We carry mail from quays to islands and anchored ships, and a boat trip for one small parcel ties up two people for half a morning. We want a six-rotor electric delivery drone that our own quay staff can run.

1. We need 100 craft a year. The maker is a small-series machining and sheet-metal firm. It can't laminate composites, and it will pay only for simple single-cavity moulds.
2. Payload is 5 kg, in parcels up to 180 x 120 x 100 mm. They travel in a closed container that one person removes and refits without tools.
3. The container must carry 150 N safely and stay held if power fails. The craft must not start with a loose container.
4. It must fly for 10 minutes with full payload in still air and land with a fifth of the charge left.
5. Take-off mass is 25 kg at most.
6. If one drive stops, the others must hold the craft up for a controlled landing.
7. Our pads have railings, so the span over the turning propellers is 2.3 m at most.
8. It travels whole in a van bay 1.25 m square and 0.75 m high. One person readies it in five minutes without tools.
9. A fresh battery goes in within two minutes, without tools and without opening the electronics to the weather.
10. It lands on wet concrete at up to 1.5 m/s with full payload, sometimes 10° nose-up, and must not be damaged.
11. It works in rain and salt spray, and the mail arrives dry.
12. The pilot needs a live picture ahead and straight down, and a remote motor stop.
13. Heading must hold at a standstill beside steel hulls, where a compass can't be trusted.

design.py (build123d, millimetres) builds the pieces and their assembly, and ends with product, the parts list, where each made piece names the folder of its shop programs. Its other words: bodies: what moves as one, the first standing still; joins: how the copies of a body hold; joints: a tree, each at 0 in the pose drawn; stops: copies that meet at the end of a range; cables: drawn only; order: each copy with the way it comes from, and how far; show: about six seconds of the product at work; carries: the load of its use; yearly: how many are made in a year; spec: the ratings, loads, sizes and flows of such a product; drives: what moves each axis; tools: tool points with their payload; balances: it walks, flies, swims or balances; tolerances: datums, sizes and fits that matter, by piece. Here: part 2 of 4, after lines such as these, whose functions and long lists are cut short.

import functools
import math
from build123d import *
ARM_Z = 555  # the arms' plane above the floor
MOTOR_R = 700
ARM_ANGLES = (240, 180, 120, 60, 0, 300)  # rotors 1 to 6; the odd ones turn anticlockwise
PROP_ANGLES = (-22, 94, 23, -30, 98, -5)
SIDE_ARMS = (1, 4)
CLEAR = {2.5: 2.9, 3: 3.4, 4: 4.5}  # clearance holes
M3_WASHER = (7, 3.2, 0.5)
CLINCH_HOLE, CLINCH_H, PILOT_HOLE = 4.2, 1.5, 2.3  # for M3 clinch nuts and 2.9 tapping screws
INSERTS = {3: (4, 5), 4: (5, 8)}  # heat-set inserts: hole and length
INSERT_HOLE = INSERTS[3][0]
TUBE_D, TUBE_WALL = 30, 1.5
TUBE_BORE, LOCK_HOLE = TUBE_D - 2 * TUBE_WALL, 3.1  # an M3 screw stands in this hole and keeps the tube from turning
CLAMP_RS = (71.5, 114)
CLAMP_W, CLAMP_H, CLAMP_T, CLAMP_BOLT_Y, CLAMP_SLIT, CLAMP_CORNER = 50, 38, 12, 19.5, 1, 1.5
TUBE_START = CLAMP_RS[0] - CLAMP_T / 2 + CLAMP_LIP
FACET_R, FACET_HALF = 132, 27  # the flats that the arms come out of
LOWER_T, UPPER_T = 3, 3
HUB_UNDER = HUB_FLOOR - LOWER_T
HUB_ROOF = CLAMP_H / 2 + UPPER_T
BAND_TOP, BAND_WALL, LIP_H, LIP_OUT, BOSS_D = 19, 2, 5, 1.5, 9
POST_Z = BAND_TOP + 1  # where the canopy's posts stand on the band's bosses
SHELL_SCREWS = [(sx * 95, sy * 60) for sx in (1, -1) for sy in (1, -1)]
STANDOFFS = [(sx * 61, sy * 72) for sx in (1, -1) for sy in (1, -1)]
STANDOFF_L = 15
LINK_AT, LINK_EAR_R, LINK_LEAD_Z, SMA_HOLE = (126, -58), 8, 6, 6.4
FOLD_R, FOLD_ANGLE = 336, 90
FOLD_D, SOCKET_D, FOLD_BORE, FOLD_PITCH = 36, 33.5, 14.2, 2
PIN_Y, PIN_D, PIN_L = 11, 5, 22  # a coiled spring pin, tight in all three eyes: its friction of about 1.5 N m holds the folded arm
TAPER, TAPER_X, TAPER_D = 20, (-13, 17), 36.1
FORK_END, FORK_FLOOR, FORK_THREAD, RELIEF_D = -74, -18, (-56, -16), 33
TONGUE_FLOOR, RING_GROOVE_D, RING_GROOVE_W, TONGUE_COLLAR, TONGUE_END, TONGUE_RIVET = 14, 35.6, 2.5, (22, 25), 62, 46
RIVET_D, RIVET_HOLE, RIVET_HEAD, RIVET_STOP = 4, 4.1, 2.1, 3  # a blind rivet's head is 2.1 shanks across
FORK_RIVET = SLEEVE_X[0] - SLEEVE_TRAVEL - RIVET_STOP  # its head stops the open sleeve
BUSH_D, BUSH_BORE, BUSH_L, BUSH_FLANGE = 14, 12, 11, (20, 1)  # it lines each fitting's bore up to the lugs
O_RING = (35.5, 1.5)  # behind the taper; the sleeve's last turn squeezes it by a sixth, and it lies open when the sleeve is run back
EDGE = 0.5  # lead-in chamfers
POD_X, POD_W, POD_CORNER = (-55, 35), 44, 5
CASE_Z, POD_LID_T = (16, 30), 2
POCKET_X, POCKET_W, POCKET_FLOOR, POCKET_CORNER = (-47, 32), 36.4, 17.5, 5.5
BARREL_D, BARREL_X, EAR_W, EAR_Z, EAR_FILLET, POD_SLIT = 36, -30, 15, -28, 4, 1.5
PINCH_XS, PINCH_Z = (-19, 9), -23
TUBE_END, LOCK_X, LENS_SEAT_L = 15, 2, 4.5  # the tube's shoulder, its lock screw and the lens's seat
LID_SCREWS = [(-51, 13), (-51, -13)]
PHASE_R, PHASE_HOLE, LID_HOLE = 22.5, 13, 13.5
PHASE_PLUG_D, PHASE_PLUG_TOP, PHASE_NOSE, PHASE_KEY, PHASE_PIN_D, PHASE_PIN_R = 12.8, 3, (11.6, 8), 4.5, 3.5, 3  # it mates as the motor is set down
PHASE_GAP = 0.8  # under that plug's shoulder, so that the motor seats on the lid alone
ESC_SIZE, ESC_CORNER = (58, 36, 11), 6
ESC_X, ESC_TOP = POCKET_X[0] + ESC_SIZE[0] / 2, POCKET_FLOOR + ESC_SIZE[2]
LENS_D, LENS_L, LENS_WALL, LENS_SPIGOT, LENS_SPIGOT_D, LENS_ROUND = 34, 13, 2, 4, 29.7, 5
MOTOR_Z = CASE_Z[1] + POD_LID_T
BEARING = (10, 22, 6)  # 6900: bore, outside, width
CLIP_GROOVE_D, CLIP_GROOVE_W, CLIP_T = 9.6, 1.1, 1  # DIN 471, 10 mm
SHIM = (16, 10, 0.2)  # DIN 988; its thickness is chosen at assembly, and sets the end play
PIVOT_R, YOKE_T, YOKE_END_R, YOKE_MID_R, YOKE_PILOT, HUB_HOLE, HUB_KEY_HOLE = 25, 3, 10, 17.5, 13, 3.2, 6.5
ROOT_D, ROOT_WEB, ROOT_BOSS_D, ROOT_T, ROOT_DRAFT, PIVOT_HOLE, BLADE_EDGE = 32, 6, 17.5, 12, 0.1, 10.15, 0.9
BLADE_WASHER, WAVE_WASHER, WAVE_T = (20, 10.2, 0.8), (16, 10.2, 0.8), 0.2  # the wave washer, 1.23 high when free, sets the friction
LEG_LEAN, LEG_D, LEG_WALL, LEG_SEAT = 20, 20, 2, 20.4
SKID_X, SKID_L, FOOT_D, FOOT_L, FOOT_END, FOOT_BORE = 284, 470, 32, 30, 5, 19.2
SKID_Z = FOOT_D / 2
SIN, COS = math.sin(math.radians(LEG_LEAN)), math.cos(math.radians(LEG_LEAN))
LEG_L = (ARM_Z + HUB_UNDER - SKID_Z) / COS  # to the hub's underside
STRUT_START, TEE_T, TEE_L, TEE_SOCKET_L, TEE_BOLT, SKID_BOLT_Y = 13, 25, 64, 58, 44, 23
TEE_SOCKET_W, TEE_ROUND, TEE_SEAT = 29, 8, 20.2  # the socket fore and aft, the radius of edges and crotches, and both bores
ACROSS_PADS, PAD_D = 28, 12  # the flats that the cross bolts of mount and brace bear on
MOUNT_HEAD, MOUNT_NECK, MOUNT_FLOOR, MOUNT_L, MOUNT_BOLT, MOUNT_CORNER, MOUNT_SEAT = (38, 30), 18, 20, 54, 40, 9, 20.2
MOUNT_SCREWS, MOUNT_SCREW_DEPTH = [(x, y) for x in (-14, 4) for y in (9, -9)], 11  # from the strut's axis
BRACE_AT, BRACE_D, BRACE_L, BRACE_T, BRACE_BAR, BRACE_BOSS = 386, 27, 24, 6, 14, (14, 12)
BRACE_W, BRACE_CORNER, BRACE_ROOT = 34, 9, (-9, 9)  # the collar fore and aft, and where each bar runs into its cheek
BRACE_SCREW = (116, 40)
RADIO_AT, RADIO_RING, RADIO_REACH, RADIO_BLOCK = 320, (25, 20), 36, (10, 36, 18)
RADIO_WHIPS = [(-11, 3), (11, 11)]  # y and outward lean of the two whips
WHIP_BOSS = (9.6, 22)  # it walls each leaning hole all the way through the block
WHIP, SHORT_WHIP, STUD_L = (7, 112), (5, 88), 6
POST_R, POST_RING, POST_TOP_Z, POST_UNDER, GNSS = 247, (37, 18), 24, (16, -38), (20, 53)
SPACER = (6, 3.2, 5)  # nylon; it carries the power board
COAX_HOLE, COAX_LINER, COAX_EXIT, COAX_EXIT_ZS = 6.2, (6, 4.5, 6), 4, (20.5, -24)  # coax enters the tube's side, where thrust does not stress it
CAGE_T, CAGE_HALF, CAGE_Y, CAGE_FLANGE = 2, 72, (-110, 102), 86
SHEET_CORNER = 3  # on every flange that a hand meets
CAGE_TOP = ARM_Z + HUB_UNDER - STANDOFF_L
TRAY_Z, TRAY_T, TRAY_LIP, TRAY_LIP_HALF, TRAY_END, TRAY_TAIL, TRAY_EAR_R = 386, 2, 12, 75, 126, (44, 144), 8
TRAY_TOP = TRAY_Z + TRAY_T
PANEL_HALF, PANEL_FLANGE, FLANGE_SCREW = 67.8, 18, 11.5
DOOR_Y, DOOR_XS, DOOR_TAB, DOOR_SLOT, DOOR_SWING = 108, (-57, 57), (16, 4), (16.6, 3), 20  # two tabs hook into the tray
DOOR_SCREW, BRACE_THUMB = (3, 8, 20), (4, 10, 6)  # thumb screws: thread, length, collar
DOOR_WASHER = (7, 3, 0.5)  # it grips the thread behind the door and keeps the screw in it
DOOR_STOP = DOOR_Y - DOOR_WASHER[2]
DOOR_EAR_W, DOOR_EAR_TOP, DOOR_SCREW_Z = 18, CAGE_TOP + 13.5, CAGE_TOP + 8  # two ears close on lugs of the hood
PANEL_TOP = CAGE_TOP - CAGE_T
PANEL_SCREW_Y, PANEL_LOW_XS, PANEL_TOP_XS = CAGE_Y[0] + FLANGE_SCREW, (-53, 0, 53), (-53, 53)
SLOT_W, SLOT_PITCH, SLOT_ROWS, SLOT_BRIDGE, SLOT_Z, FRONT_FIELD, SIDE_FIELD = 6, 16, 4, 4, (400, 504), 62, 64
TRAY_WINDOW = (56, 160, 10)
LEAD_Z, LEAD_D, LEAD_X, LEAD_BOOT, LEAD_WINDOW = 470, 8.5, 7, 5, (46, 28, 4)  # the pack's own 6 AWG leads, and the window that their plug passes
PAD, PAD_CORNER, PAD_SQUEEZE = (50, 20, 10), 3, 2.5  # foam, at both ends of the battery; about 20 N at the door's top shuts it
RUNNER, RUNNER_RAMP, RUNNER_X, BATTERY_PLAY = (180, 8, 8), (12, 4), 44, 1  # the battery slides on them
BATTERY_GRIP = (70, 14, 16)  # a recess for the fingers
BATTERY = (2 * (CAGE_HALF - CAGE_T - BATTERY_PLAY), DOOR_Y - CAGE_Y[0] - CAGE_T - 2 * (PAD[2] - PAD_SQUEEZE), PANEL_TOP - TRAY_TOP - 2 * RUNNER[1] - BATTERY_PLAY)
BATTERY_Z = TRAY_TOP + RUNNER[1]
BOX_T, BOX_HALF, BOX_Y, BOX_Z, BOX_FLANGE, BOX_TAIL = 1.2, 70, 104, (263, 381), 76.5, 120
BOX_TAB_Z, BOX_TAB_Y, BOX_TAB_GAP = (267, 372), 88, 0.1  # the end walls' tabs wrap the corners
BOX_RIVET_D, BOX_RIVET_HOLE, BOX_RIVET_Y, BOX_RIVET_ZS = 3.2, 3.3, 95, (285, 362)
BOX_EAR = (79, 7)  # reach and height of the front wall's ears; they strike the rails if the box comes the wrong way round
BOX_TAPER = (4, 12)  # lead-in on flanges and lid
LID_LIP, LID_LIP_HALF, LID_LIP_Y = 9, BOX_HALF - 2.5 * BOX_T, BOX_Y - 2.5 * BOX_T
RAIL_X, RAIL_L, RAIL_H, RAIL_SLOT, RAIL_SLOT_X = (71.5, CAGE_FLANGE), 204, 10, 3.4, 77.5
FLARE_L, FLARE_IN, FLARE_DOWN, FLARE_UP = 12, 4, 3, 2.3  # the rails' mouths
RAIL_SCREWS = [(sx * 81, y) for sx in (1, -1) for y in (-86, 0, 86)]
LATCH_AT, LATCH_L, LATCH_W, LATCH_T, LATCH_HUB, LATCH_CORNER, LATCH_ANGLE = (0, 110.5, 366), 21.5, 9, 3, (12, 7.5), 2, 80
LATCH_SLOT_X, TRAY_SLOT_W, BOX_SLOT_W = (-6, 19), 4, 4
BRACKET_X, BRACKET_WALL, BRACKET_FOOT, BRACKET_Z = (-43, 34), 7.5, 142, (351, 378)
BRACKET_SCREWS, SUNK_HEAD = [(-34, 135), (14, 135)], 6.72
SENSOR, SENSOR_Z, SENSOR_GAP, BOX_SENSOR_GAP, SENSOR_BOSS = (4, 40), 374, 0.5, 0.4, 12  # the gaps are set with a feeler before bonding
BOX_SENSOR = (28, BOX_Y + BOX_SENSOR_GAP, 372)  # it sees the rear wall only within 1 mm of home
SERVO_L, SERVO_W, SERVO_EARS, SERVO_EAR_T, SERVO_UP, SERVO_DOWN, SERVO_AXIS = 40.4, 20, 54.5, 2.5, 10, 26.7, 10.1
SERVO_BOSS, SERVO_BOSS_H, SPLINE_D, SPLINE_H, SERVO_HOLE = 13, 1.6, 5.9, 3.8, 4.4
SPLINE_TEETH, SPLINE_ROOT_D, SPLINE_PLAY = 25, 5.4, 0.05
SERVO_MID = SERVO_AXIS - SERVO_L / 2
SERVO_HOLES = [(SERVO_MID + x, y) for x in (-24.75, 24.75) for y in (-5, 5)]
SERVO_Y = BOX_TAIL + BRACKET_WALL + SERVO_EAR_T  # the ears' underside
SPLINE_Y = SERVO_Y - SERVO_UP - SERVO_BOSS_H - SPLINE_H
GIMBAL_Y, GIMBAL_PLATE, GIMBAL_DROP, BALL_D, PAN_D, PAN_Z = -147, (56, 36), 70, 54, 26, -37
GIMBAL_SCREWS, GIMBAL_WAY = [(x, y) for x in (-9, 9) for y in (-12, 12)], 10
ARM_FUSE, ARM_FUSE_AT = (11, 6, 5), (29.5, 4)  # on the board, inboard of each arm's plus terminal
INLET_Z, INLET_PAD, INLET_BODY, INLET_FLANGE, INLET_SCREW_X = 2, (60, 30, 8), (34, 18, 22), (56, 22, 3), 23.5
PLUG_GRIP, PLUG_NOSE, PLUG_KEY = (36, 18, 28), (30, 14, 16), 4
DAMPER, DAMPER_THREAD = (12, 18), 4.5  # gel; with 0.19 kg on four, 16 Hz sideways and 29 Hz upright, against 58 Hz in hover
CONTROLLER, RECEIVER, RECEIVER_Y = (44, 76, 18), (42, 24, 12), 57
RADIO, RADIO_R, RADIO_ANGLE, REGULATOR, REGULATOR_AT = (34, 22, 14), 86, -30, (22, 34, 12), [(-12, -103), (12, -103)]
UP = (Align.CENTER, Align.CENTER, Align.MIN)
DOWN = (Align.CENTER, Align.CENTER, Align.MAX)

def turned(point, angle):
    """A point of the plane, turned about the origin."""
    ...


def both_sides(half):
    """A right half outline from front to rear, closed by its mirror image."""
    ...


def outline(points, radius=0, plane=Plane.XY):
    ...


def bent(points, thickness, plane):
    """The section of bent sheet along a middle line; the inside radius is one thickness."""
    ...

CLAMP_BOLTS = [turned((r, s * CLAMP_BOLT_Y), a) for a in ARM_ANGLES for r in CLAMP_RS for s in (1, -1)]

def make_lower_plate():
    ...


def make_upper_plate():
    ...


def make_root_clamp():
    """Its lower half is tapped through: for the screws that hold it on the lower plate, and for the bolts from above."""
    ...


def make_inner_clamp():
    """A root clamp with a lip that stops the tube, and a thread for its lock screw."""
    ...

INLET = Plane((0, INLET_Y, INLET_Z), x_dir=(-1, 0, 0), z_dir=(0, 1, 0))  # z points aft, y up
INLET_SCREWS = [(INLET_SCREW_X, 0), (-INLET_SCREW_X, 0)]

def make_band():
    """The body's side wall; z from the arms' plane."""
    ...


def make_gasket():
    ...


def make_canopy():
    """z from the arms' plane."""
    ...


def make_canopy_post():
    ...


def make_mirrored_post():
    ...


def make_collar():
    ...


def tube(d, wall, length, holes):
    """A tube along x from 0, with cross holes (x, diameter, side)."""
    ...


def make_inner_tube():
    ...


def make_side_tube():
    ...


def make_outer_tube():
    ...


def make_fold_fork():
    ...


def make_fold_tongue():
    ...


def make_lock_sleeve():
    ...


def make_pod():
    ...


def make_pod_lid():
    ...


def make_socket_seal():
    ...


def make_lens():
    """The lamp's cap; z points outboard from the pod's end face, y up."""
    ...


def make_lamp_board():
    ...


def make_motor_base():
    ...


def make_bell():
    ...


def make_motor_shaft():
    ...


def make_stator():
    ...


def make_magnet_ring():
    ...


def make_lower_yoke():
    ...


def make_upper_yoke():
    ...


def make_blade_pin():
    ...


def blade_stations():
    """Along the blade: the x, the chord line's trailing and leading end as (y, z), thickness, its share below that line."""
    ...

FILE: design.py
@functools.cache
def make_blade():
    """The blade of a rotor that turns anticlockwise."""
    wires = []
    for x, tail, nose, thick, below in blade_stations():
        shares = (0, 0.03, 0.12, 0.3, 0.55, 0.8, 1)
        swell = (0, 0.42, 0.8, 1, 0.82, 0.42, 0)
        skins = [[Vector(x, nose[0] + (tail[0] - nose[0]) * u, nose[1] + (tail[1] - nose[1]) * u + way * (BLADE_EDGE / 2 + part * (thick - BLADE_EDGE) * h)) for u, h in zip(shares, swell)] for way, part in ((1, 1 - below), (-1, below))]
        upper, lower = (Edge.make_spline(points, parameters=[u**0.7 for u in shares]) for points in skins)
        wires.append(Wire([upper, Edge.make_line(skins[0][-1], skins[1][-1]), lower, Edge.make_line(skins[1][0], skins[0][0])]))
    root = [(0, ROOT_T / 2), (ROOT_BOSS_D / 2 - ROOT_DRAFT, ROOT_T / 2), (ROOT_BOSS_D / 2, ROOT_WEB / 2), (ROOT_D / 2 - ROOT_DRAFT, ROOT_WEB / 2)]
    with BuildPart() as blade:
        add(Solid.make_loft(wires))
        revolve(outline([*[(r, -z) for r, z in root], (ROOT_D / 2, 0), *root[::-1]], plane=Plane.XZ.rotated((0, 0, 180))), axis=Axis.Z)
        Hole(PIVOT_HOLE / 2)
    return blade.part


def make_reverse_blade():
    with BuildPart() as blade:
        add(mirror(make_blade(), Plane.XZ, mode=Mode.PRIVATE))
    return blade.part


# ---------------------------------------------------------------- Legs; z runs up the strut, x outward
STRUT_L = LEG_L - MOUNT_FLOOR - STRUT_START
STRUT_HOLES = [(TEE_BOLT - STRUT_START, CLEAR[4], "Z"), (BRACE_AT - STRUT_START, CLEAR[4], "Y"), (LEG_L - MOUNT_BOLT - STRUT_START, CLEAR[4], "Y")]
SKID_HOLES = [(SKID_L / 2 + s * SKID_BOLT_Y, CLEAR[4], "Z") for s in (1, -1)]


def make_strut():
    return tube(LEG_D, LEG_WALL, STRUT_L, STRUT_HOLES)


def make_skid():
    return tube(LEG_D, LEG_WALL, SKID_L, SKID_HOLES)


TEE_BOLTS = [(0, 0, TEE_BOLT), (0, SKID_BOLT_Y, 0), (0, -SKID_BOLT_Y, 0)]


def tee_outline():
    with BuildSketch(Plane.YZ) as sketch:
        Rectangle(TEE_L, TEE_T)
        Rectangle(TEE_SOCKET_W, TEE_SOCKET_L, align=(Align.CENTER, Align.MIN))
        fillet([v for v in sketch.vertices() if abs(v.X) < TEE_L / 2 - 1 and v.Y < TEE_T], TEE_ROUND)
    return sketch.sketch


def make_tee():
    with BuildPart() as tee:
        extrude(tee_outline(), amount=TEE_T / 2, both=True)
        cheeks = tee.faces().filter_by(Axis.X)
        fillet([e for e in cheeks.edges() if abs(e.center().Y) < TEE_L / 2 - 1 and e.center().Z < TEE_SOCKET_L - 1], TEE_ROUND)
        with Locations(Plane.XZ.offset(TEE_L / 2), Plane.ZX.offset(TEE_L / 2)):
            CounterSinkHole(TEE_SEAT / 2, TEE_SEAT / 2 + EDGE, counter_sink_angle=90)
        with Locations((0, 0, TEE_SOCKET_L)):
            CounterSinkHole(TEE_SEAT / 2, TEE_SEAT / 2 + EDGE, TEE_SOCKET_L - STRUT_START, counter_sink_angle=90)
        with Locations(*[Plane(place, z_dir=(1, 0, 0)) for place in TEE_BOLTS]):
            Hole(CLEAR[4] / 2)
    return tee.part


def make_foot():
    """Pushed on the skid's end, which lies at z = 0."""
    with BuildPart() as foot:
        with Locations((0, 0, FOOT_END)):
            Cylinder(FOOT_D / 2, FOOT_L, align=DOWN)
        fillet(foot.edges().group_by(Axis.Z)[-1], 4)
        Cylinder(FOOT_BORE / 2, FOOT_L, align=DOWN, mode=Mode.SUBTRACT)
    return foot.part


def mount_head():
    with BuildSketch() as sketch:
        RectangleRounded(*MOUNT_HEAD, 4)
    return sketch.sketch


def mount_socket():
    with BuildSketch() as sketch:
        RectangleRounded(ACROSS_PADS, ACROSS_PADS, MOUNT_CORNER)
    return sketch.sketch


def make_leg_mount():
    """The origin is where the strut's axis meets the hub."""
    hub = Plane.XY.rotated((0, LEG_LEAN, 0))
    with BuildPart() as mount:
        extrude(mount_head(), amount=MOUNT_NECK, both=True)
        extrude(mount_socket(), amount=-MOUNT_L)
        split(bisect_by=hub, keep=Keep.BOTTOM)
        with Locations(Plane.YX.offset(MOUNT_L)):
            CounterSinkHole(MOUNT_SEAT / 2, MOUNT_SEAT / 2 + EDGE, MOUNT_L - MOUNT_FLOOR, counter_sink_angle=90)
        with Locations(Plane.XZ), Locations((0, -MOUNT_BOLT)):
            Hole(CLEAR[4] / 2)
        with Locations(hub), Locations(*MOUNT_SCREWS):
            Hole(4 / 2, MOUNT_SCREW_DEPTH)
    return mount.part


def make_brace():
    """The fork that ties a strut to the tray; upright, with the origin on the strut's axis."""
    x, z = SKID_X - BRACE_AT * SIN, SKID_Z + BRACE_AT * COS
    strut, under = Plane.XY.rotated((0, -LEG_LEAN, 0)), Plane.XY.offset(TRAY_Z - z)
    ends = [(BRACE_SCREW[0] - x, s * BRACE_SCREW[1]) for s in (1, -1)]
    with BuildPart() as brace:
        with BuildSketch(strut):
            RectangleRounded(BRACE_D, BRACE_W, BRACE_CORNER)
        extrude(amount=BRACE_L / 2, both=True)
        with BuildSketch(under):
            for s, end in zip((1, -1), ends):
                SlotCenterPoint(((end[0] + BRACE_ROOT[0]) / 2, (end[1] + s * BRACE_ROOT[1]) / 2), end, BRACE_BAR)
            SlotCenterPoint((ends[0][0], 0), ends[0], BRACE_T)
        extrude(amount=-BRACE_T)
        with Locations(under), Locations(*ends):
            Cylinder(BRACE_BOSS[0] / 2, BRACE_BOSS[1], align=DOWN)
            Hole(INSERTS[4][0] / 2, INSERTS[4][1] + 2)
        with Locations(strut):
            Hole(LEG_SEAT / 2)
        with Locations(Plane.XZ.offset(BRACE_W / 2), Plane.ZX.offset(BRACE_W / 2)):
            CounterBoreHole(CLEAR[4] / 2, PAD_D / 2, (BRACE_W - ACROSS_PADS) / 2)
    return brace.part


def whip_seats():
    """Where the two whips leave the radio clamp; z points along each whip."""
    return [Plane((-RADIO_REACH, y, -RADIO_BLOCK[2] / 2 - 2), x_dir=(0, 1, 0), z_dir=(math.sin(math.radians(lean)), 0, -math.cos(math.radians(lean)))) for y, lean in RADIO_WHIPS]


def make_radio_clamp():
    """Upright, with the origin on the strut's axis."""
    strut = Plane.XY.rotated((0, -LEG_LEAN, 0))
    with BuildPart() as clamp:
        with Locations(strut):
            Cylinder(RADIO_RING[0] / 2, RADIO_RING[1])
            with Locations((0, 16, 0)):
                Box(10, 11, 10)
        with Locations((-RADIO_REACH, 0, 0)):
            Box(*RADIO_BLOCK)
        with Locations((-RADIO_REACH / 2 - 4, 0, 4.5), (-RADIO_REACH / 2 - 2, 0, -6.5)):
            Box(RADIO_REACH - 12, 10, 4)
        with Locations(*whip_seats()):
            Cylinder(WHIP_BOSS[0] / 2, WHIP_BOSS[1], align=DOWN)
            Cylinder(SMA_HOLE / 2, RADIO_BLOCK[2] + 6, align=DOWN, mode=Mode.SUBTRACT)
        with Locations(strut):
            Hole(LEG_D / 2 + 0.1)
            with Locations((0, 16, 0)):
                Box(1.5, 16, RADIO_RING[1] + 2, mode=Mode.SUBTRACT)
            with Locations(Location((0, 17, 0), (0, 90, 0))):
                Cylinder(CLEAR[3] / 2, 12, mode=Mode.SUBTRACT)
    return clamp.part


def make_antenna_clamp():
    """x along the arm."""
    with BuildPart() as clamp:
        Cylinder(POST_RING[0] / 2, POST_RING[1], rotation=(0, 90, 0))
        Cylinder(GNSS[0] / 2, POST_TOP_Z, align=UP)
        Cylinder(POST_UNDER[0] / 2, -POST_UNDER[1], align=DOWN)
        fillet(clamp.edges().group_by(Axis.Z)[0], 3)
        with Locations((0, 22, 0)):
            Box(10, 11, 10)
        Cylinder(TUBE_D / 2 + 0.1, 2 * GNSS[0], rotation=(0, 90, 0), mode=Mode.SUBTRACT)
        Hole(SMA_HOLE / 2)
        with Locations(Plane.XZ):
            Cylinder(COAX_HOLE / 2, POST_RING[0], align=UP, mode=Mode.SUBTRACT)
            with Locations(*[(0, z) for z in COAX_EXIT_ZS]):
                Cylinder(COAX_EXIT / 2, POST_RING[0], align=UP, mode=Mode.SUBTRACT)
        with Locations((0, 22, 0)):
            Box(GNSS[0] + 2, 20, 1.5, mode=Mode.SUBTRACT)
        with Locations((0, 23, 0)):
            Hole(CLEAR[3] / 2)
    return clamp.part


# ---------------------------------------------------------------- Holder, tray and box; heights from the floor
def vent_slots(half):
    """The slanting slots of a wall, as pairs of end centres (along the wall, height)."""
    r, row = SLOT_W / 2, (SLOT_Z[1] - SLOT_Z[0] + SLOT_BRIDGE) / SLOT_ROWS
    slots = []
    for line in range(-16, 16):
        along = lambda z: line * SLOT_PITCH + SLOT_Z[0] - z
        for k in range(SLOT_ROWS):
            low = max(SLOT_Z[0] + k * row + r - 1, line * SLOT_PITCH + SLOT_Z[0] - half + r)
            high = min(SLOT_Z[0] + (k + 1) * row - SLOT_BRIDGE - r + 1, line * SLOT_PITCH + SLOT_Z[0] + half - r)
            if high - low > 2:
                slots.append(((along(low), low), (along(high), high)))
    return slots


def vents(slots, plane):
    with BuildSketch(plane) as sketch:
        for a, b in slots:
            SlotCenterPoint(((a[0] + b[0]) / 2, (a[1] + b[1]) / 2), b, SLOT_W)
    return sketch.sketch


HOOD_PANEL_HOLES = [(x, PANEL_SCREW_Y) for x in PANEL_TOP_XS]
DOOR_VENTS = [s for s in vent_slots(FRONT_FIELD) if all(abs(x) > LEAD_WINDOW[0] / 2 + 7 or abs(z - LEAD_Z) > LEAD_WINDOW[1] / 2 + 7 for x, z in (*s, ((s[0][0] + s[1][0]) / 2, (s[0][1] + s[1][1]) / 2)))]


def make_hood():
    wall, foot, roof, lug = CAGE_HALF - CAGE_T / 2, TRAY_TOP + CAGE_T / 2, CAGE_TOP - CAGE_T / 2, DOOR_STOP - CAGE_T / 2
    half = [(CAGE_FLANGE, foot), (wall, foot), (wall, roof)]
    with BuildPart() as hood:
        extrude(bent(both_sides(half), CAGE_T, Plane.XZ.offset(-CAGE_Y[0])), amount=CAGE_Y[1] - CAGE_Y[0], dir=(0, 1, 0))
        fillet(hood.edges().filter_by(Axis.Z).filter_by(lambda e: abs(e.center().X) > CAGE_FLANGE - 0.1), SHEET_CORNER)
        extrude(vents(vent_slots(SIDE_FIELD), Plane.YZ), amount=CAGE_HALF + 1, both=True, mode=Mode.SUBTRACT)
        for x in DOOR_XS:
            extrude(bent([(CAGE_Y[1], roof), (lug, roof), (lug, DOOR_EAR_TOP)], CAGE_T, Plane.YZ.offset(x)), amount=DOOR_EAR_W / 2, both=True)
        fillet(hood.edges().filter_by(Axis.Y).group_by(Axis.Z)[-1], SHEET_CORNER)
        with Locations(Plane.ZX.offset(DOOR_STOP)), Locations(*[(DOOR_SCREW_Z, x) for x in DOOR_XS]):
            Hole(CLINCH_HOLE / 2, CAGE_T)
        with BuildSketch():
            for places, d in ((STANDOFFS, CLEAR[4]), (HOOD_PANEL_HOLES, CLEAR[3]), (RAIL_SCREWS, CLEAR[3])):
                with Locations(*places):
                    Circle(d / 2)
        extrude(amount=CAGE_TOP, mode=Mode.SUBTRACT)
    return hood.part


def make_front_panel():
    """A slotted wall with flanges that point aft."""
    y, low, high = CAGE_Y[0], TRAY_TOP + CAGE_T / 2, PANEL_TOP - CAGE_T / 2
    line = [(y + PANEL_FLANGE, low), (y + CAGE_T / 2, low), (y + CAGE_T / 2, high), (y + PANEL_FLANGE, high)]
    with BuildPart() as panel:
        extrude(bent(line, CAGE_T, Plane.YZ), amount=PANEL_HALF, both=True)
        fillet(panel.edges().filter_by(Axis.Z).group_by(Axis.Y)[-1], SHEET_CORNER)
        extrude(vents(vent_slots(FRONT_FIELD), Plane.XZ.offset(-y)), amount=2 * CAGE_T, both=True, mode=Mode.SUBTRACT)
        with Locations(*[(x, PANEL_SCREW_Y, TRAY_TOP) for x in PANEL_LOW_XS], *[(x, PANEL_SCREW_Y, PANEL_TOP) for x in PANEL_TOP_XS]):
            Cylinder(CLINCH_HOLE / 2, 4 * CAGE_T, mode=Mode.SUBTRACT)
    return panel.part


def door_outline():
    """x across, y the height."""
    with BuildSketch() as sketch:
        with Locations((0, (TRAY_TOP + CAGE_TOP) / 2)):
            RectangleRounded(2 * CAGE_HALF, CAGE_TOP - TRAY_TOP, SHEET_CORNER)
        with Locations(*[(x, TRAY_TOP) for x in DOOR_XS]):
            RectangleRounded(DOOR_TAB[0], 2 * DOOR_TAB[1], 1.5)
        with Locations(*[(x, CAGE_TOP) for x in DOOR_XS]):
            RectangleRounded(DOOR_EAR_W, 2 * (DOOR_EAR_TOP - CAGE_TOP), SHEET_CORNER)
        with Locations(*[(x, DOOR_SCREW_Z) for x in DOOR_XS]):
            Circle(CLEAR[3] / 2, mode=Mode.SUBTRACT)
        add(vents(DOOR_VENTS, Plane.XY), mode=Mode.SUBTRACT)
        with Locations((0, LEAD_Z)):
            RectangleRounded(*LEAD_WINDOW, mode=Mode.SUBTRACT)
    return sketch.sketch


def make_door():
    """Hooked into the tray and swung shut."""
    with BuildPart() as door:
        extrude(Plane.XZ.offset(-DOOR_Y - CAGE_T) * door_outline(), amount=CAGE_T, dir=(0, -1, 0))
    return door.part


def latch_slot(width):
    with BuildSketch() as sketch:
        with Locations((LATCH_AT[0] + sum(LATCH_SLOT_X) / 2, LATCH_AT[1] + LATCH_T / 2)):
            RectangleRounded(LATCH_SLOT_X[1] - LATCH_SLOT_X[0], width, 0.5)
    return sketch.sketch


def tray_outline(front):
    """The tray's flat part; its lip's tab reaches to y = front."""
    (x, y), r = BRACE_SCREW, TRAY_EAR_R
    ears = [p for s in (-1, 1) for p in ((CAGE_FLANGE, s * y - 2 * r), (x + r, s * y - r), (x + r, s * y + r), (CAGE_FLANGE, s * y + 2 * r))]
    half = [(TRAY_LIP_HALF, front), (TRAY_LIP_HALF, CAGE_Y[0] + 3), (CAGE_FLANGE, CAGE_Y[0] + 3), *ears, (CAGE_FLANGE, TRAY_END), (TRAY_TAIL[0] + 10, TRAY_END), TRAY_TAIL]
    with BuildSketch() as sketch:
        add(outline(both_sides(half)))
        fillet(sketch.vertices().filter_by(lambda v: v.Y > CAGE_Y[0] + 4), 4)
        RectangleRounded(*TRAY_WINDOW, mode=Mode.SUBTRACT)
        add(latch_slot(TRAY_SLOT_W), mode=Mode.SUBTRACT)
        with Locations(*RAIL_SCREWS, *BRACKET_SCREWS, *[(x, PANEL_SCREW_Y) for x in PANEL_LOW_XS]):
            Circle(CLEAR[3] / 2, mode=Mode.SUBTRACT)
        with GridLocations(2 * x, 2 * y, 2, 2):
            Circle(CLEAR[4] / 2, mode=Mode.SUBTRACT)
        with Locations(*[(at, DOOR_Y + CAGE_T - DOOR_SLOT[1] / 2) for at in DOOR_XS]):
            Rectangle(*DOOR_SLOT, mode=Mode.SUBTRACT)
    return sketch.sketch


def make_tray():
    mid, lip = TRAY_Z + TRAY_T / 2, CAGE_Y[0] - 1.5 * TRAY_T
    with BuildPart() as tray:
        extrude(Plane.XY.offset(TRAY_Z) * tray_outline(CAGE_Y[0]), amount=TRAY_T, dir=(0, 0, 1))
        extrude(bent([(CAGE_Y[0] + 1, mid), (lip, mid), (lip, TRAY_Z + TRAY_LIP)], TRAY_T, Plane.YZ), amount=TRAY_LIP_HALF, both=True)
        with Locations(*[(x, y, TRAY_TOP) for x, y in BRACKET_SCREWS]):
            CounterSinkHole(CLEAR[3] / 2, SUNK_HEAD / 2, counter_sink_angle=90)  # flush, so that the battery slides over them
    return tray.part


def make_pad():
    with BuildPart() as pad:
        with BuildSketch():
            RectangleRounded(PAD[0], PAD[1], PAD_CORNER)
        extrude(amount=PAD[2])
    return pad.part


def runner_outline():
    length, height = RUNNER[0] / 2, RUNNER[1]
    return outline(both_sides([(length, 0), (length, height - RUNNER_RAMP[1]), (length - RUNNER_RAMP[0], height)]))


def make_runner():
    with BuildPart() as runner:
        extrude(runner_outline(), amount=RUNNER[2], dir=(0, 0, 1))
    return runner.part


RAIL_SLOT_Z = BOX_Z[1] - BOX_T - TRAY_Z


def rail_plan():
    (inner, outer), half = RAIL_X, RAIL_L / 2
    return outline([(outer, -half), (outer, half), (inner + FLARE_IN, half), (inner, half - FLARE_L), (inner, FLARE_L - half), (inner + FLARE_IN, -half)])


def rail_slot_edge(z, flare):
    """One flank of the slot, as (y, z) from end to end."""
    half = RAIL_L / 2
    return [(-half, z + flare), (FLARE_L - half, z), (half - FLARE_L, z), (half, z + flare)]


RAIL_SLOT_EDGES = [rail_slot_edge(RAIL_SLOT_Z, -FLARE_DOWN), rail_slot_edge(RAIL_SLOT_Z + RAIL_SLOT, FLARE_UP)[::-1]]


def make_rail():
    """x from the hub's axis, z from the tray's underside."""
    with BuildPart() as rail:
        extrude(rail_plan(), amount=RAIL_H, dir=(0, 0, -1))
        extrude(outline(sum(RAIL_SLOT_EDGES, []), plane=Plane.YZ), amount=RAIL_SLOT_X, dir=(1, 0, 0), mode=Mode.SUBTRACT)
        with Locations(*RAIL_SCREWS[:3]):
            Hole(CLEAR[3] / 2)
    return rail.part


BOX_INSIDE = (BOX_HALF - 2 * BOX_T, BOX_Y - 2 * BOX_T)  # where the floor's bends begin
BOX_TAB_X = BOX_HALF + BOX_TAB_GAP + BOX_T / 2  # the tabs' middle plane
BOX_RIVETS = [(s * BOX_RIVET_Y, z) for s in (1, -1) for z in BOX_RIVET_ZS]


def make_box():
    low, high, t = BOX_Z[0] + BOX_T / 2, BOX_Z[1] - BOX_T / 2, BOX_T
    across = both_sides([(BOX_FLANGE, high), (BOX_HALF - t / 2, high), (BOX_HALF - t / 2, low)])
    along = [(t / 2 - BOX_Y, BOX_Z[1]), (t / 2 - BOX_Y, low), (BOX_Y - t / 2, low), (BOX_Y - t / 2, high), (BOX_TAIL, high)]
    with BuildPart() as box:
        extrude(bent(across, t, Plane.XZ), amount=BOX_INSIDE[1], both=True)
        extrude(bent(along, t, Plane.YZ), amount=BOX_INSIDE[0], both=True)
        fillet(box.edges().filter_by(Axis.Z).filter_by(lambda e: abs(e.center().X) > BOX_FLANGE - 0.1 and e.center().Y < 0 or e.center().Y > BOX_TAIL - 0.1), SHEET_CORNER)
        for s in (1, -1):
            taper = [(s * BOX_FLANGE, BOX_INSIDE[1] - BOX_TAPER[1]), (s * BOX_FLANGE, BOX_INSIDE[1]), (s * (BOX_FLANGE - BOX_TAPER[0]), BOX_INSIDE[1])]
            extrude(outline(taper), amount=BOX_Z[1], dir=(0, 0, 1), mode=Mode.SUBTRACT)
            tabs = both_sides([(BOX_TAB_X, s * BOX_TAB_Y), (BOX_TAB_X, s * (BOX_Y - t / 2))])
            extrude(bent(tabs, t, Plane.XY.offset(BOX_TAB_Z[0])), amount=BOX_TAB_Z[1] - BOX_TAB_Z[0], dir=(0, 0, 1))
        with Locations((0, t / 2 - BOX_Y, BOX_Z[1])):
            Box(2 * BOX_EAR[0], t, BOX_EAR[1], align=DOWN)
        with Locations(Plane.YZ), Locations(*BOX_RIVETS):
            Hole(BOX_RIVET_HOLE / 2)
        extrude(latch_slot(BOX_SLOT_W), amount=BOX_Z[1], mode=Mode.SUBTRACT)
    return box.part


def lid_outline():
    x, y = BOX_FLANGE, LID_LIP_Y - 3 * BOX_T
    return outline(both_sides([(x - BOX_TAPER[0], -y), (x, BOX_TAPER[1] - y), (x, y - BOX_TAPER[1]), (x - BOX_TAPER[0], y)]), SHEET_CORNER)


def make_box_lid():
    """It lies on the box's flanges, and its lips drop inside the end walls."""
    mid = BOX_Z[1] + BOX_T / 2
    with BuildPart() as lid:
        extrude(bent(both_sides([(LID_LIP_Y, mid - LID_LIP), (LID_LIP_Y, mid)]), BOX_T, Plane.YZ), amount=LID_LIP_HALF, both=True)
        extrude(Plane.XY.offset(BOX_Z[1]) * lid_outline(), amount=BOX_T)
    return lid.part


def latch_outline():
    with BuildSketch() as sketch:
        Circle(LATCH_HUB[0] / 2)
        RectangleRounded(LATCH_W, LATCH_L, LATCH_CORNER, align=(Align.CENTER, Align.MIN))
        fillet(sketch.vertices().filter_by(lambda v: 0 < v.Y < LATCH_HUB[0] / 2 and abs(v.X) > 1), 3.5)
    return sketch.sketch


SPLINE_FLOOR = SPLINE_Y - LATCH_AT[1]


def spline_points(play=0):
    """The serration of a standard servo's shaft; a tooth points along y."""
    return [turned((0, ((SPLINE_ROOT_D if k % 2 else SPLINE_D) + play) / 2), 180 / SPLINE_TEETH * k) for k in range(2 * SPLINE_TEETH)]


def make_latch():
    """z runs from the bolt's front face toward the servo."""
    with BuildPart() as latch:
        extrude(latch_outline(), amount=LATCH_T)
        Cylinder(LATCH_HUB[0] / 2, LATCH_HUB[1], align=UP)
        extrude(outline(spline_points(SPLINE_PLAY), plane=Plane.XY.offset(SPLINE_FLOOR)), amount=LATCH_HUB[1], mode=Mode.SUBTRACT)
        Hole(CLEAR[3] / 2)
    return latch.part


def make_latch_bracket():
    """It carries the servo and both switches, and its front face stops the box."""
    width, mid = BRACKET_X[1] - BRACKET_X[0], sum(BRACKET_X) / 2
    servo = Plane((LATCH_AT[0], BOX_TAIL + BRACKET_WALL, LATCH_AT[2]), x_dir=(1, 0, 0), z_dir=(0, -1, 0))
    aft = (Align.CENTER, Align.MIN, Align.MIN)
    with BuildPart() as bracket:
        with Locations((mid, BOX_TAIL, BRACKET_Z[0])):
            Box(width, BRACKET_WALL, TRAY_Z - BRACKET_Z[0], align=aft)
        with Locations((mid, BOX_TAIL, BRACKET_Z[1])):
            Box(width, BRACKET_FOOT - BOX_TAIL, TRAY_Z - BRACKET_Z[1], align=aft)
        with Locations((BRACKET_X[0] + SENSOR_BOSS / 2, LATCH_AT[1] - 3, SENSOR_Z - 4)):
            Box(SENSOR_BOSS, BOX_TAIL - LATCH_AT[1] + 3, 8, align=aft)
        with Locations(Plane((BRACKET_X[0], LATCH_AT[1] + LATCH_T / 2, SENSOR_Z), z_dir=(1, 0, 0))):
            Cylinder(SENSOR[0] / 2 + 0.2, SENSOR_BOSS, align=UP, mode=Mode.SUBTRACT)
        with Locations(Plane(BOX_SENSOR, z_dir=(0, 1, 0))):
            Cylinder(SENSOR[0] / 2 + 0.2, SENSOR[1], align=UP, mode=Mode.SUBTRACT)
        with Locations(servo):
            with Locations((SERVO_MID, 0)):
                Box(SERVO_L + 0.5, SERVO_W + 0.5, BRACKET_WALL, align=UP, mode=Mode.SUBTRACT)
            with Locations(*SERVO_HOLES):
                Cylinder(PILOT_HOLE / 2, BRACKET_WALL, align=UP, mode=Mode.SUBTRACT)
        with Locations(*[(x, y, TRAY_Z) for x, y in BRACKET_SCREWS]):
            Hole(INSERT_HOLE / 2, TRAY_Z - BRACKET_Z[1])
    return bracket.part


# ---------------------------------------------------------------- Bought units
def make_servo():
    with BuildPart() as case:
        with BuildSketch(Plane.XY.offset(-SERVO_DOWN)), Locations((SERVO_MID, 0)):
            RectangleRounded(SERVO_L, SERVO_W, 1)
        extrude(amount=SERVO_UP + SERVO_DOWN)
        with BuildSketch():
            with Locations((SERVO_MID, 0)):
                RectangleRounded(SERVO_EARS, SERVO_W, 1.6)
            with Locations(*SERVO_HOLES):
                Circle(SERVO_HOLE / 2, mode=Mode.SUBTRACT)
        extrude(amount=SERVO_EAR_T)
        Cylinder(SERVO_BOSS / 2, SERVO_UP + SERVO_BOSS_H, align=UP)
        with Locations((0, 0, SERVO_UP + SERVO_BOSS_H)):
            Hole(SPLINE_D / 2 + 0.2, 2)
    return case.part


def make_servo_output():
    top = SERVO_UP + SERVO_BOSS_H + SPLINE_H
    with BuildPart() as output:
        extrude(outline(spline_points(), plane=Plane.XY.offset(top)), amount=-SPLINE_H - 2)
        with Locations((0, 0, top)):
            Hole(3 / 2, SPLINE_H + 1)
    return output.part


def make_gimbal_base():
    with BuildPart() as base:
        for z in (0, -14):
            with BuildSketch(Plane.XY.offset(z)):
                RectangleRounded(*GIMBAL_PLATE, 8)
            extrude(amount=-4)
        with Locations((0, 0, -9)), GridLocations(GIMBAL_PLATE[0] - 15, GIMBAL_PLATE[1] - 15, 2, 2):
            Sphere(6.5)  # dampers
        with BuildSketch(Plane.XY.offset(-18)):
            RectangleRounded(GIMBAL_PLATE[0] - 4, GIMBAL_PLATE[1] - 2, 8)
        extrude(amount=-15)
        fillet(base.edges().group_by(Axis.Z)[0], 3)
        with Locations((0, 0, PAN_Z)):
            Cylinder(PAN_D / 2, 6, align=UP)
            Cylinder(4.05, 8, align=UP, mode=Mode.SUBTRACT)
        with Locations(*GIMBAL_SCREWS):
            Hole(3 / 2, 4)
    return base.part


def make_gimbal_yoke():
    """The origin is the camera's centre."""
    r, top = BALL_D / 2, GIMBAL_DROP + PAN_Z
    with BuildPart() as yoke:
        with BuildSketch(Plane.XZ):
            Circle(r + 3.5)
            Rectangle(2 * BALL_D, BALL_D, align=(Align.CENTER, Align.MIN), mode=Mode.INTERSECT)
        extrude(amount=9, both=True)
        Cylinder(13, BALL_D + 8, rotation=(0, 90, 0))
        Cylinder(PAN_D / 2, top, align=UP)
        Cylinder(4, top + 7, align=UP)
        Sphere(r + 0.6, mode=Mode.SUBTRACT)
        Cylinder(3.05, BALL_D + 5, rotation=(0, 90, 0), mode=Mode.SUBTRACT)
    return yoke.part


def make_camera():
    r = BALL_D / 2
    with BuildPart() as camera:
        Sphere(r, rotation=(0, 90, 0))
        Cylinder(3, BALL_D + 5, rotation=(0, 90, 0))
        with Locations(Plane.XZ.offset(r - 4)):
            Cylinder(r, r, align=UP, mode=Mode.SUBTRACT)
            Cone(7, 11, 3, align=DOWN, mode=Mode.SUBTRACT)  # the lens lies at the foot of this hood
    return camera.part


def cased(size, corner=3):
    """A boxed unit that stands on z = 0."""
    with BuildPart() as case:
        with BuildSketch():
            RectangleRounded(size[0], size[1], corner)
        extrude(amount=size[2])
        chamfer(case.edges().group_by(Axis.Z)[-1], corner / 3)
    return case.part


def make_battery():
    with BuildPart() as pack:
        add(cased(BATTERY, 6))
        with BuildSketch(Plane.XZ.offset(-BATTERY[1] / 2)), Locations((0, LEAD_Z - BATTERY_Z)):
            SlotCenterToCenter(2 * LEAD_X, 2 * LEAD_D)
        extrude(amount=-LEAD_BOOT)  # the leads' boot
        with BuildSketch(Plane.XZ.offset(-BATTERY[1] / 2)), Locations((0, BATTERY[2] - BATTERY_GRIP[1])):
            SlotOverall(*BATTERY_GRIP[:2])
        extrude(amount=BATTERY_GRIP[2], mode=Mode.SUBTRACT)
    return pack.part


def plug_nose(play=0):
    """Two cut corners key the battery's plug."""
    x, y = PLUG_NOSE[0] / 2 + play, PLUG_NOSE[1] / 2 + play
    return outline([(-x, -y), (x - PLUG_KEY, -y), (x, PLUG_KEY - y), (x, y - PLUG_KEY), (x - PLUG_KEY, y), (-x, y)])


PLUG_POLES, PLUG_PIN_D = [(LEAD_X, 0), (-LEAD_X, 0)], 8


def make_battery_plug():
    """z points aft from the socket's face. The pack's side has the shrouded contacts."""
    with BuildPart() as plug:
        add(cased(PLUG_GRIP))
        extrude(plug_nose(), amount=PLUG_NOSE[2], dir=(0, 0, -1))
        with Locations(*PLUG_POLES):
            Cylinder(PLUG_PIN_D / 2, PLUG_NOSE[2], align=DOWN, mode=Mode.SUBTRACT)
    return plug.part

def make_battery_socket():
    """z points aft from its flange's seat."""
    face = Plane.XY.offset(INLET_FLANGE[2])
    with BuildPart() as socket:
        with BuildSketch():
            RectangleRounded(*INLET_FLANGE[:2], 3)
            with Locations(*INLET_SCREWS):
                Circle(CLEAR[3] / 2, mode=Mode.SUBTRACT)
        extrude(amount=INLET_FLANGE[2])
        with BuildSketch():
            RectangleRounded(*INLET_BODY[:2], 3)
        extrude(amount=-INLET_BODY[2])
        extrude(face * plug_nose(0.1), amount=PLUG_NOSE[2] + EDGE, dir=(0, 0, -1), mode=Mode.SUBTRACT)
        with Locations(*PLUG_POLES):
            Cylinder(PLUG_PIN_D / 2 + 0.02, PLUG_NOSE[2], align=DOWN)
    return socket.part


PHASE_PINS = [turned((PHASE_PIN_R, 0), a) for a in (0, 120, 240)]


def phase_nose(play=0):
    """A flat keys the motor's plug."""
    with BuildSketch() as sketch:
        Circle(PHASE_NOSE[0] / 2 + play)
        with Locations((-PHASE_KEY - play, 0)):
            Rectangle(PHASE_NOSE[0], PHASE_NOSE[0], align=(Align.MAX, Align.CENTER), mode=Mode.SUBTRACT)
    return sketch.sketch


def make_phase_plug():
    """z from its shoulder."""
    with BuildPart() as plug:
        Cylinder(PHASE_PLUG_D / 2, MOTOR_Z + PHASE_PLUG_TOP - ESC_TOP - PHASE_GAP, align=UP)
        extrude(phase_nose(), amount=PHASE_NOSE[1], dir=(0, 0, -1))
        chamfer(plug.edges().group_by(Axis.Z)[0], EDGE)
        with Locations(*PHASE_PINS):
            Cylinder(PHASE_PIN_D / 2, PHASE_NOSE[1], align=DOWN, mode=Mode.SUBTRACT)
    return plug.part


def make_speed_controller():
    socket = Pos(-PHASE_R - ESC_X, 0, ESC_SIZE[2])
    with BuildPart() as controller:
        add(cased(ESC_SIZE, ESC_CORNER))
        extrude(socket * phase_nose(0.2), amount=PHASE_NOSE[1] + EDGE, dir=(0, 0, -1), mode=Mode.SUBTRACT)
        with Locations(socket * Pos(0, 0, -1)), Locations(*PHASE_PINS):
            Cylinder(PHASE_PIN_D / 2, PHASE_NOSE[1], align=DOWN)
    return controller.part


def whip(d, length, foot_d=0, foot_l=0, stud=SMA_HOLE - 0.1):
    """An antenna along z on an SMA stud."""
    with BuildPart() as antenna:
        Cylinder(d / 2, length, align=UP)
        fillet(antenna.edges().group_by(Axis.Z)[-1], min(d / 3, 3))
        if foot_d:
            Cylinder(foot_d / 2, foot_l, align=UP)
        Cylinder(stud / 2, STUD_L + 1, align=DOWN)
    return antenna.part


def ring(outside, bore, height):
    with BuildPart() as part:
        Cylinder(outside / 2, height, align=UP)
        Hole(bore / 2)
    return part.part


def make_outer_ring():
    """With its seals, which lie below the rings' faces."""
    with BuildPart() as part:
        add(ring(BEARING[1], 13.9, BEARING[2]))
        with Locations(Plane.XY.offset(BEARING[2]), Plane.YX):
            Hole(19 / 2, 0.3)
    return part.part


def make_o_ring():
    with BuildPart() as part:
        Torus(sum(O_RING) / 2, O_RING[1] / 2)
    return part.part


def grommet(hole, bore, flange):
    """For the lower plate, which lies from z = 0 up."""
    with BuildPart() as part:
        with Locations((0, 0, -1), (0, 0, LOWER_T + 1)):
            Cylinder(flange / 2, 2)
        fillet(part.edges().filter_by(GeomType.CIRCLE), 0.8)
        Cylinder(hole / 2, LOWER_T, align=UP)
        Hole(bore / 2)
    return part.part


def make_cable_bush():
    with BuildPart() as bush:
        Cylinder(BUSH_D / 2, BUSH_L, align=DOWN)
        Cylinder(BUSH_FLANGE[0] / 2, BUSH_FLANGE[1], align=UP)
        Hole(BUSH_BORE / 2)
    return bush.part


def make_circlip():
    inner = CLIP_GROOVE_D / 2
    with BuildPart() as clip:
        with BuildSketch():
            with Locations((0, 0.4)):
                Circle(inner + 1.4)
            with Locations((0, -inner - 1)):
                RectangleRounded(8.4, 4, 1)
            Circle(inner, mode=Mode.SUBTRACT)
            Rectangle(2.4, 4 * inner, align=(Align.CENTER, Align.MAX), mode=Mode.SUBTRACT)
            with Locations((2.7, -inner - 1.4), (-2.7, -inner - 1.4)):
                Circle(0.75, mode=Mode.SUBTRACT)
        extrude(amount=CLIP_T)
    return clip.part


def blind_rivet(d, grip):
    """As set."""
    r, head, bulb = d / 2, RIVET_HEAD * d / 2, 0.725 * d
    section = [(0, d / 8), (0.3 * d, d / 8), (0.3 * d, 0.425 * d), (0.675 * d, 0.35 * d), (head, 0.15 * d), (head, 0), (r, 0), (r, -grip), (bulb, -grip), (bulb, -grip - 0.4 * d), (r, -grip - d), (0, -grip - d)]
    with BuildPart() as rivet:
        revolve(outline(section, plane=Plane.XZ), axis=Axis.Z)
    return rivet.part


def make_rivet():
    """In socket and tube; its bulb bears on the tube's curved wall."""
    return blind_rivet(RIVET_D, SOCKET_D / 2 - math.sqrt((TUBE_BORE / 2) ** 2 - (0.725 * RIVET_D) ** 2))


def make_wave_washer():
    """Three waves, at its working height."""
    turns, wave = [math.radians(10 * k) for k in range(36)], (WAVE_WASHER[2] - WAVE_T) / 2
    rims = [Edge.make_spline([(d / 2 * math.cos(a), d / 2 * math.sin(a), wave + wave * math.cos(3 * a)) for a in turns], periodic=True) for d in WAVE_WASHER[1::-1]]
    with BuildPart() as washer:
        extrude(Face.make_surface_from_curves(*rims), amount=WAVE_T, dir=(0, 0, 1))
    return washer.part


def cap_screw(d, length):
    """ISO 4762."""
    head, key = {3: (5.5, 2.5), 4: (7, 3)}[d]
    with BuildPart() as screw:
        Cylinder(head / 2, d, align=UP)
        Cylinder(d / 2, length, align=DOWN)
        with BuildSketch(Plane.XY.offset(d)):
            RegularPolygon(key / 2, 6, major_radius=False)
        extrude(amount=-0.55 * d, mode=Mode.SUBTRACT)
    return screw.part


def button_screw(d, length):
    """ISO 7380."""
    head, high, key = {2.5: (4.7, 1.4, 1.5), 3: (5.7, 1.65, 2), 4: (7.6, 2.2, 2.5), 5: (9.5, 2.75, 3)}[d]
    with BuildPart() as screw:
        revolve(outline([(0, -length), (d / 2, -length), (d / 2, 0), (head / 2, 0), (head / 2, 0.2 * high), (0.38 * head, 0.7 * high), (0.22 * head, high), (0, high)], plane=Plane.XZ), axis=Axis.Z)
        with BuildSketch(Plane.XY.offset(high)):
            RegularPolygon(key / 2, 6, major_radius=False)
        extrude(amount=-0.7 * high, mode=Mode.SUBTRACT)
    return screw.part


def make_blade_bolt():
    """ISO 7380-2, M5 x 10."""
    with BuildPart() as screw:
        add(button_screw(5, 10))
        Cylinder(11.8 / 2, 0.8, align=UP)
    return screw.part


def sunk_screw(length):
    """ISO 10642, M3."""
    with BuildPart() as screw:
        revolve(outline([(0, -length), (1.5, -length), (1.5, 1.5 - SUNK_HEAD / 2), (SUNK_HEAD / 2, 0), (0, 0)], plane=Plane.XZ), axis=Axis.Z)
        with BuildSketch():
            RegularPolygon(1, 6, major_radius=False)
        extrude(amount=-1.2, mode=Mode.SUBTRACT)
    return screw.part


def tapping_screw(length):
    with BuildPart() as screw:
        revolve(outline([(0, -length), (0.3, -length), (1.45, 2.3 - length), (1.45, 0), (2.75, 0), (2.75, 1.4), (1.8, 2.4), (0, 2.4)], plane=Plane.XZ), axis=Axis.Z)
        with Locations((0, 0, 2.4)):
            Box(3, 0.7, 2.4, mode=Mode.SUBTRACT)
            Box(0.7, 3, 2.4, mode=Mode.SUBTRACT)
    return screw.part


def thumb_screw(d, length, collar):
    """A knurled head on a collar."""
    with BuildPart() as screw:
        Cylinder(d / 2, length, align=DOWN)
        Cylinder(d, collar, align=UP)
        with Locations((0, 0, collar)):
            Cylinder(2 * d, d - 0.5, align=UP)
            with PolarLocations(2 * d, 18):
                Box(0.7, 0.7, d - 0.5, rotation=(0, 0, 45), align=UP, mode=Mode.SUBTRACT)
    return screw.part


def hexagon(d, flats, height, collar=0):
    """A nut or standoff; a lock nut has a collar for its nylon ring."""
    with BuildPart() as nut:
        with BuildSketch():
            RegularPolygon(flats / 2, 6, major_radius=False)
        extrude(amount=height)
        if collar:
            Cylinder(0.46 * flats, height + collar, align=UP)
        Hole(d / 2)
    return nut.part


def lock_nut(d):
    """ISO 10511."""
    return hexagon(d, *{3: (5.5, 2.4, 1.6), 4: (7, 3.2, 1.8)}[d])


def make_clinch_nut():
    with BuildPart() as nut:
        Cylinder(3.15, CLINCH_H, align=UP)
        Cylinder(CLINCH_HOLE / 2, 0.9, align=DOWN)
        Hole(3 / 2)
    return nut.part


def insert(d):
    with BuildPart() as part:
        Cylinder(INSERTS[d][0] / 2, INSERTS[d][1], align=DOWN)
        Hole(d / 2)
    return part.part


def make_damper():
    with BuildPart() as damper:
        Cylinder(DAMPER[0] / 2, DAMPER[1], align=UP)
        with Locations(Plane.XY.offset(DAMPER[1]), Plane.YX):
            Hole(3 / 2, DAMPER_THREAD)
    return damper.part


def pin(d, length, bore=0):
    with BuildPart() as part:
        Cylinder(d / 2, length, align=UP)
        chamfer(part.edges().filter_by(GeomType.CIRCLE), d / 10)
        if bore:
            Hole(bore / 2)
    return part.part


# ---------------------------------------------------------------- Places
def facing(point, way):
    """The place of a piece whose z points that way."""
    return Plane(point, z_dir=way).location


HUB = Pos(0, 0, ARM_Z)
FLIP = Rot(180, 0, 0)
ARMS = [HUB * Rot(0, 0, a) for a in ARM_ANGLES]
FOLDS = [arm * Pos(FOLD_R, 0, 0) for arm in ARMS]
PODS = [arm * Pos(MOTOR_R, 0, 0) for arm in ARMS]
MOTORS = [pod * Pos(0, 0, MOTOR_Z) for pod in PODS]
PROPS = [pod * Rot(0, 0, p - a) for pod, p, a in zip(PODS, PROP_ANGLES, ARM_ANGLES)]
BELLS = [prop * Pos(0, 0, MOTOR_Z) for prop in PROPS]
PIVOTS = [prop * Rot(0, 0, a) * Pos(PIVOT_R, 0, 0) for prop in PROPS for a in (0, 180)]
LENSES = [pod * Plane((POD_X[1], 0, 0), x_dir=(0, 1, 0), z_dir=(1, 0, 0)).location for pod in PODS]
POSTS = [ARMS[k] * Pos(POST_R, 0, 0) for k in SIDE_ARMS]
SIDES = [Rot(0, 0, 0), Rot(0, 0, 180)]  # right, left
LEGS = [side * Pos(SKID_X, 0, SKID_Z) * Rot(0, -LEG_LEAN, 0) for side in SIDES]
UPRIGHT = Rot(0, LEG_LEAN, 0)
RADIO_CLAMP = LEGS[1] * Pos(0, 0, RADIO_AT) * UPRIGHT
RADIO_PINCH = LEGS[1] * facing((0, 17, RADIO_AT), (1, 0, 0))
LEG_BOLTS = [*[(point, (1, 0, 0), TEE_T) for point in TEE_BOLTS], *[((0, 0, z), (0, -1, 0), ACROSS_PADS) for z in (BRACE_AT, LEG_L - MOUNT_BOLT)]]
CROSS_BOLTS = [(leg * facing(point, way), grip) for leg in LEGS for point, way, grip in LEG_BOLTS]
BRACE_SEATS = [side * Pos(BRACE_SCREW[0], s * BRACE_SCREW[1], TRAY_Z) for side in SIDES for s in (1, -1)]
GIMBAL = Pos(0, GIMBAL_Y, ARM_Z + HUB_UNDER)
CAMERA = GIMBAL * Pos(0, 0, -GIMBAL_DROP)
SERVO = Plane((LATCH_AT[0], SERVO_Y, LATCH_AT[2]), x_dir=(1, 0, 0), z_dir=(0, -1, 0)).location
PAD_MID = (TRAY_TOP + CAGE_TOP) / 2 - 26
PADS = [Pos(0, CAGE_Y[0] + CAGE_T, PAD_MID) * Rot(-90, 0, 0), Pos(0, DOOR_Y, PAD_MID) * Rot(90, 0, 0)]
RUNNERS = [Plane((s * RUNNER_X - up * RUNNER[2] / 2, 0, z), x_dir=(0, 1, 0), z_dir=(up, 0, 0)).location for z, up in ((TRAY_TOP, 1), (PANEL_TOP, -1)) for s in (1, -1)]
COAX_LINERS = [place * facing((0, -POST_RING[0] / 2, 0), (0, 1, 0)) for place in POSTS]
CLINCH_NUTS = [*[Pos(x, PANEL_SCREW_Y, TRAY_TOP + CAGE_T) for x in PANEL_LOW_XS], *[Pos(x, PANEL_SCREW_Y, PANEL_TOP - CAGE_T) * FLIP for x in PANEL_TOP_XS],
               *[facing((x, DOOR_STOP - CAGE_T, DOOR_SCREW_Z), (0, -1, 0)) for x in DOOR_XS]]
SOCKET = HUB * INLET.location

if __name__ == "__main__":
    root_clamp, inner_clamp, collar, inner_tube, side_tube, outer_tube = make_root_clamp(), make_inner_clamp(), make_collar(), make_inner_tube(), make_side_tube(), make_outer_tube()
    fork, tongue, sleeve, fold_pin, rivet = make_fold_fork(), make_fold_tongue(), make_lock_sleeve(), pin(PIN_D + 0.04, PIN_L, 3.3), make_rivet()
    pod, pod_lid, esc, phase_plug, seal, lens, lamp_board = make_pod(), make_pod_lid(), make_speed_controller(), make_phase_plug(), make_socket_seal(), make_lens(), make_lamp_board()
    motor_base, stator, magnet_ring, bell, shaft, circlip = make_motor_base(), make_stator(), make_magnet_ring(), make_bell(), make_motor_shaft(), make_circlip()
    outer_ring, inner_ring, shim, o_ring = make_outer_ring(), ring(13.8, BEARING[0], BEARING[2]), ring(*SHIM), make_o_ring()
    lower_yoke, upper_yoke, blade, reverse_blade = make_lower_yoke(), make_upper_yoke(), make_blade(), make_reverse_blade()
    blade_pin, blade_bolt, blade_washer, wave_washer = make_blade_pin(), make_blade_bolt(), ring(*BLADE_WASHER), make_wave_washer()
    strut, skid, tee, foot, leg_mount, brace = make_strut(), make_skid(), make_tee(), make_foot(), make_leg_mount(), make_brace()
    antenna_clamp, gnss_antenna, long_whip, rail, pad, runner, damper = make_antenna_clamp(), whip(*GNSS), whip(*WHIP, 9, 8), make_rail(), make_pad(), make_runner(), make_damper()
    receiver, regulator, arm_fuse, spacer, liner, standoff = cased(RECEIVER), cased(REGULATOR), cased(ARM_FUSE, 0.6), ring(*SPACER), ring(*COAX_LINER), hexagon(4, 7, STANDOFF_L)
    m3_nut, m4_nut, clinch_nut, m3_insert, m4_insert, door_screw, brace_screw = lock_nut(3), lock_nut(4), make_clinch_nut(), insert(3), insert(4), thumb_screw(*DOOR_SCREW), thumb_screw(*BRACE_THUMB)
    m3x8, m3x16, m3x50, m4x16, m4x22, m4x30, m4x35 = (cap_screw(*size) for size in ((3, 8), (3, 16), (3, 50), (4, 16), (4, 22), (4, 30), (4, 35)))
    b25x8, b3x6, b3x8, b3x20, b4x8, b4x10 = (button_screw(*size) for size in ((2.5, 8), (3, 6), (3, 8), (3, 20), (4, 8), (4, 10)))
    canopy_block, mirrored_block, cable_bush, box_rivet = make_canopy_post(), make_mirrored_post(), make_cable_bush(), blind_rivet(BOX_RIVET_D, 2 * BOX_T + BOX_TAB_GAP)
    tapping, s3x6, m3_washer, door_washer = tapping_screw(9.5), sunk_screw(6), ring(*M3_WASHER), ring(*DOOR_WASHER)
    assembly = Compound(children=[
        HUB * Pos(0, 0, HUB_UNDER) * make_lower_plate(),  # Lower plate-1
        HUB * Pos(0, 0, CLAMP_H / 2) * make_upper_plate(),  # Upper plate-1
        HUB * make_band(),  # Body band-1
        HUB * Pos(0, 0, BAND_TOP) * make_gasket(),  # Canopy gasket-1
        HUB * make_canopy(),  # Canopy-1
        *[HUB * side * canopy_block for side in SIDES],  # Canopy post
        *[HUB * side * mirrored_block for side in SIDES],  # Mirrored post
        *[HUB * Pos(x, y, HUB_UNDER) * FLIP * m3x50 for x, y in SHELL_SCREWS],  # Canopy screw
        *[*[HUB * Pos(x, y, POST_Z) * FLIP * m3_insert for x, y in SHELL_SCREWS], *[Pos(x, y, TRAY_Z) * m3_insert for x, y in BRACKET_SCREWS], *[SOCKET * Pos(x, y) * m3_insert for x, y in INLET_SCREWS]],  # Insert
        *[seat * m4_insert for seat in BRACE_SEATS],  # Brace insert
        *[arm * Pos(CLAMP_RS[0], 0, 0) * inner_clamp for arm in ARMS],  # Inner clamp
        *[arm * Pos(CLAMP_RS[1], 0, 0) * root_clamp for arm in ARMS],  # Root clamp
        *[HUB * Pos(x, y, HUB_ROOF) * m4x30 for x, y in CLAMP_BOLTS],  # Clamp bolt
        *[HUB * Pos(x, y, HUB_UNDER) * FLIP * b4x10 for x, y in CLAMP_BOLTS],  # Clamp screw
        *[place * b3x6 for arm, tip in zip(ARMS, PODS) for place in (arm * Pos(CLAMP_RS[0], 0, CLAMP_H / 2), tip * facing((LOCK_X, -BARREL_D / 2, 0), (0, -1, 0)))],  # Lock screw
        *[arm * Plane((FACET_R, 0, 0), x_dir=(0, 1, 0), z_dir=(1, 0, 0)).location * collar for arm in ARMS],  # Arm collar
        *[arm * Pos(TUBE_START, 0, 0) * inner_tube for k, arm in enumerate(ARMS) if k not in SIDE_ARMS],  # Inner tube
        *[ARMS[k] * Pos(TUBE_START, 0, 0) * side_tube for k in SIDE_ARMS],  # Side tube
        *[place * fork for place in FOLDS],  # Fold fork
        *[place * tongue for place in FOLDS],  # Fold tongue
        *[place * sleeve for place in FOLDS],  # Lock sleeve
        *[place * facing((TAPER_X[1] + RING_GROOVE_W / 2, 0, 0), (1, 0, 0)) * o_ring for place in FOLDS],  # Sleeve ring
        *[place * Pos(0, PIN_Y, -PIN_L / 2) * fold_pin for place in FOLDS],  # Fold pin
        *[place * facing((x, 0, 0), (x, 0, 0)) * cable_bush for place in FOLDS for x in (FORK_FLOOR, TONGUE_FLOOR)],  # Cable bush
        *[place * Rot(a, 0, 0) * Pos(x, 0, SOCKET_D / 2) * rivet for place in FOLDS for x in (FORK_RIVET, TONGUE_RIVET) for a in (0, 180)],  # Rivet
        *[place * Pos(TONGUE_FLOOR, 0, 0) * outer_tube for place in FOLDS],  # Outer tube
        *[place * pod for place in PODS],  # Pod
        *[place * facing((x, -EAR_W / 2, PINCH_Z), (0, -1, 0)) * m4x16 for place in PODS for x in PINCH_XS],  # Pinch screw
        *[place * Pos(ESC_X, 0, POCKET_FLOOR) * esc for place in PODS],  # Speed controller
        *[place * Pos(-PHASE_R, 0, ESC_TOP) * seal for place in PODS],  # Socket seal
        *[place * Pos(-PHASE_R, 0, ESC_TOP + PHASE_GAP) * phase_plug for place in PODS],  # Phase plug
        *[place * Pos(0, 0, CASE_Z[1]) * pod_lid for place in PODS],  # Pod lid
        *[place * Pos(x, y, MOTOR_Z) * m3x8 for place in PODS for x, y in LID_SCREWS],  # Lid screw
        *[place * lens for place in LENSES],  # Lamp lens
        *[place * Pos(0, 0, -LENS_SPIGOT) * lamp_board for place in LENSES],  # Lamp board
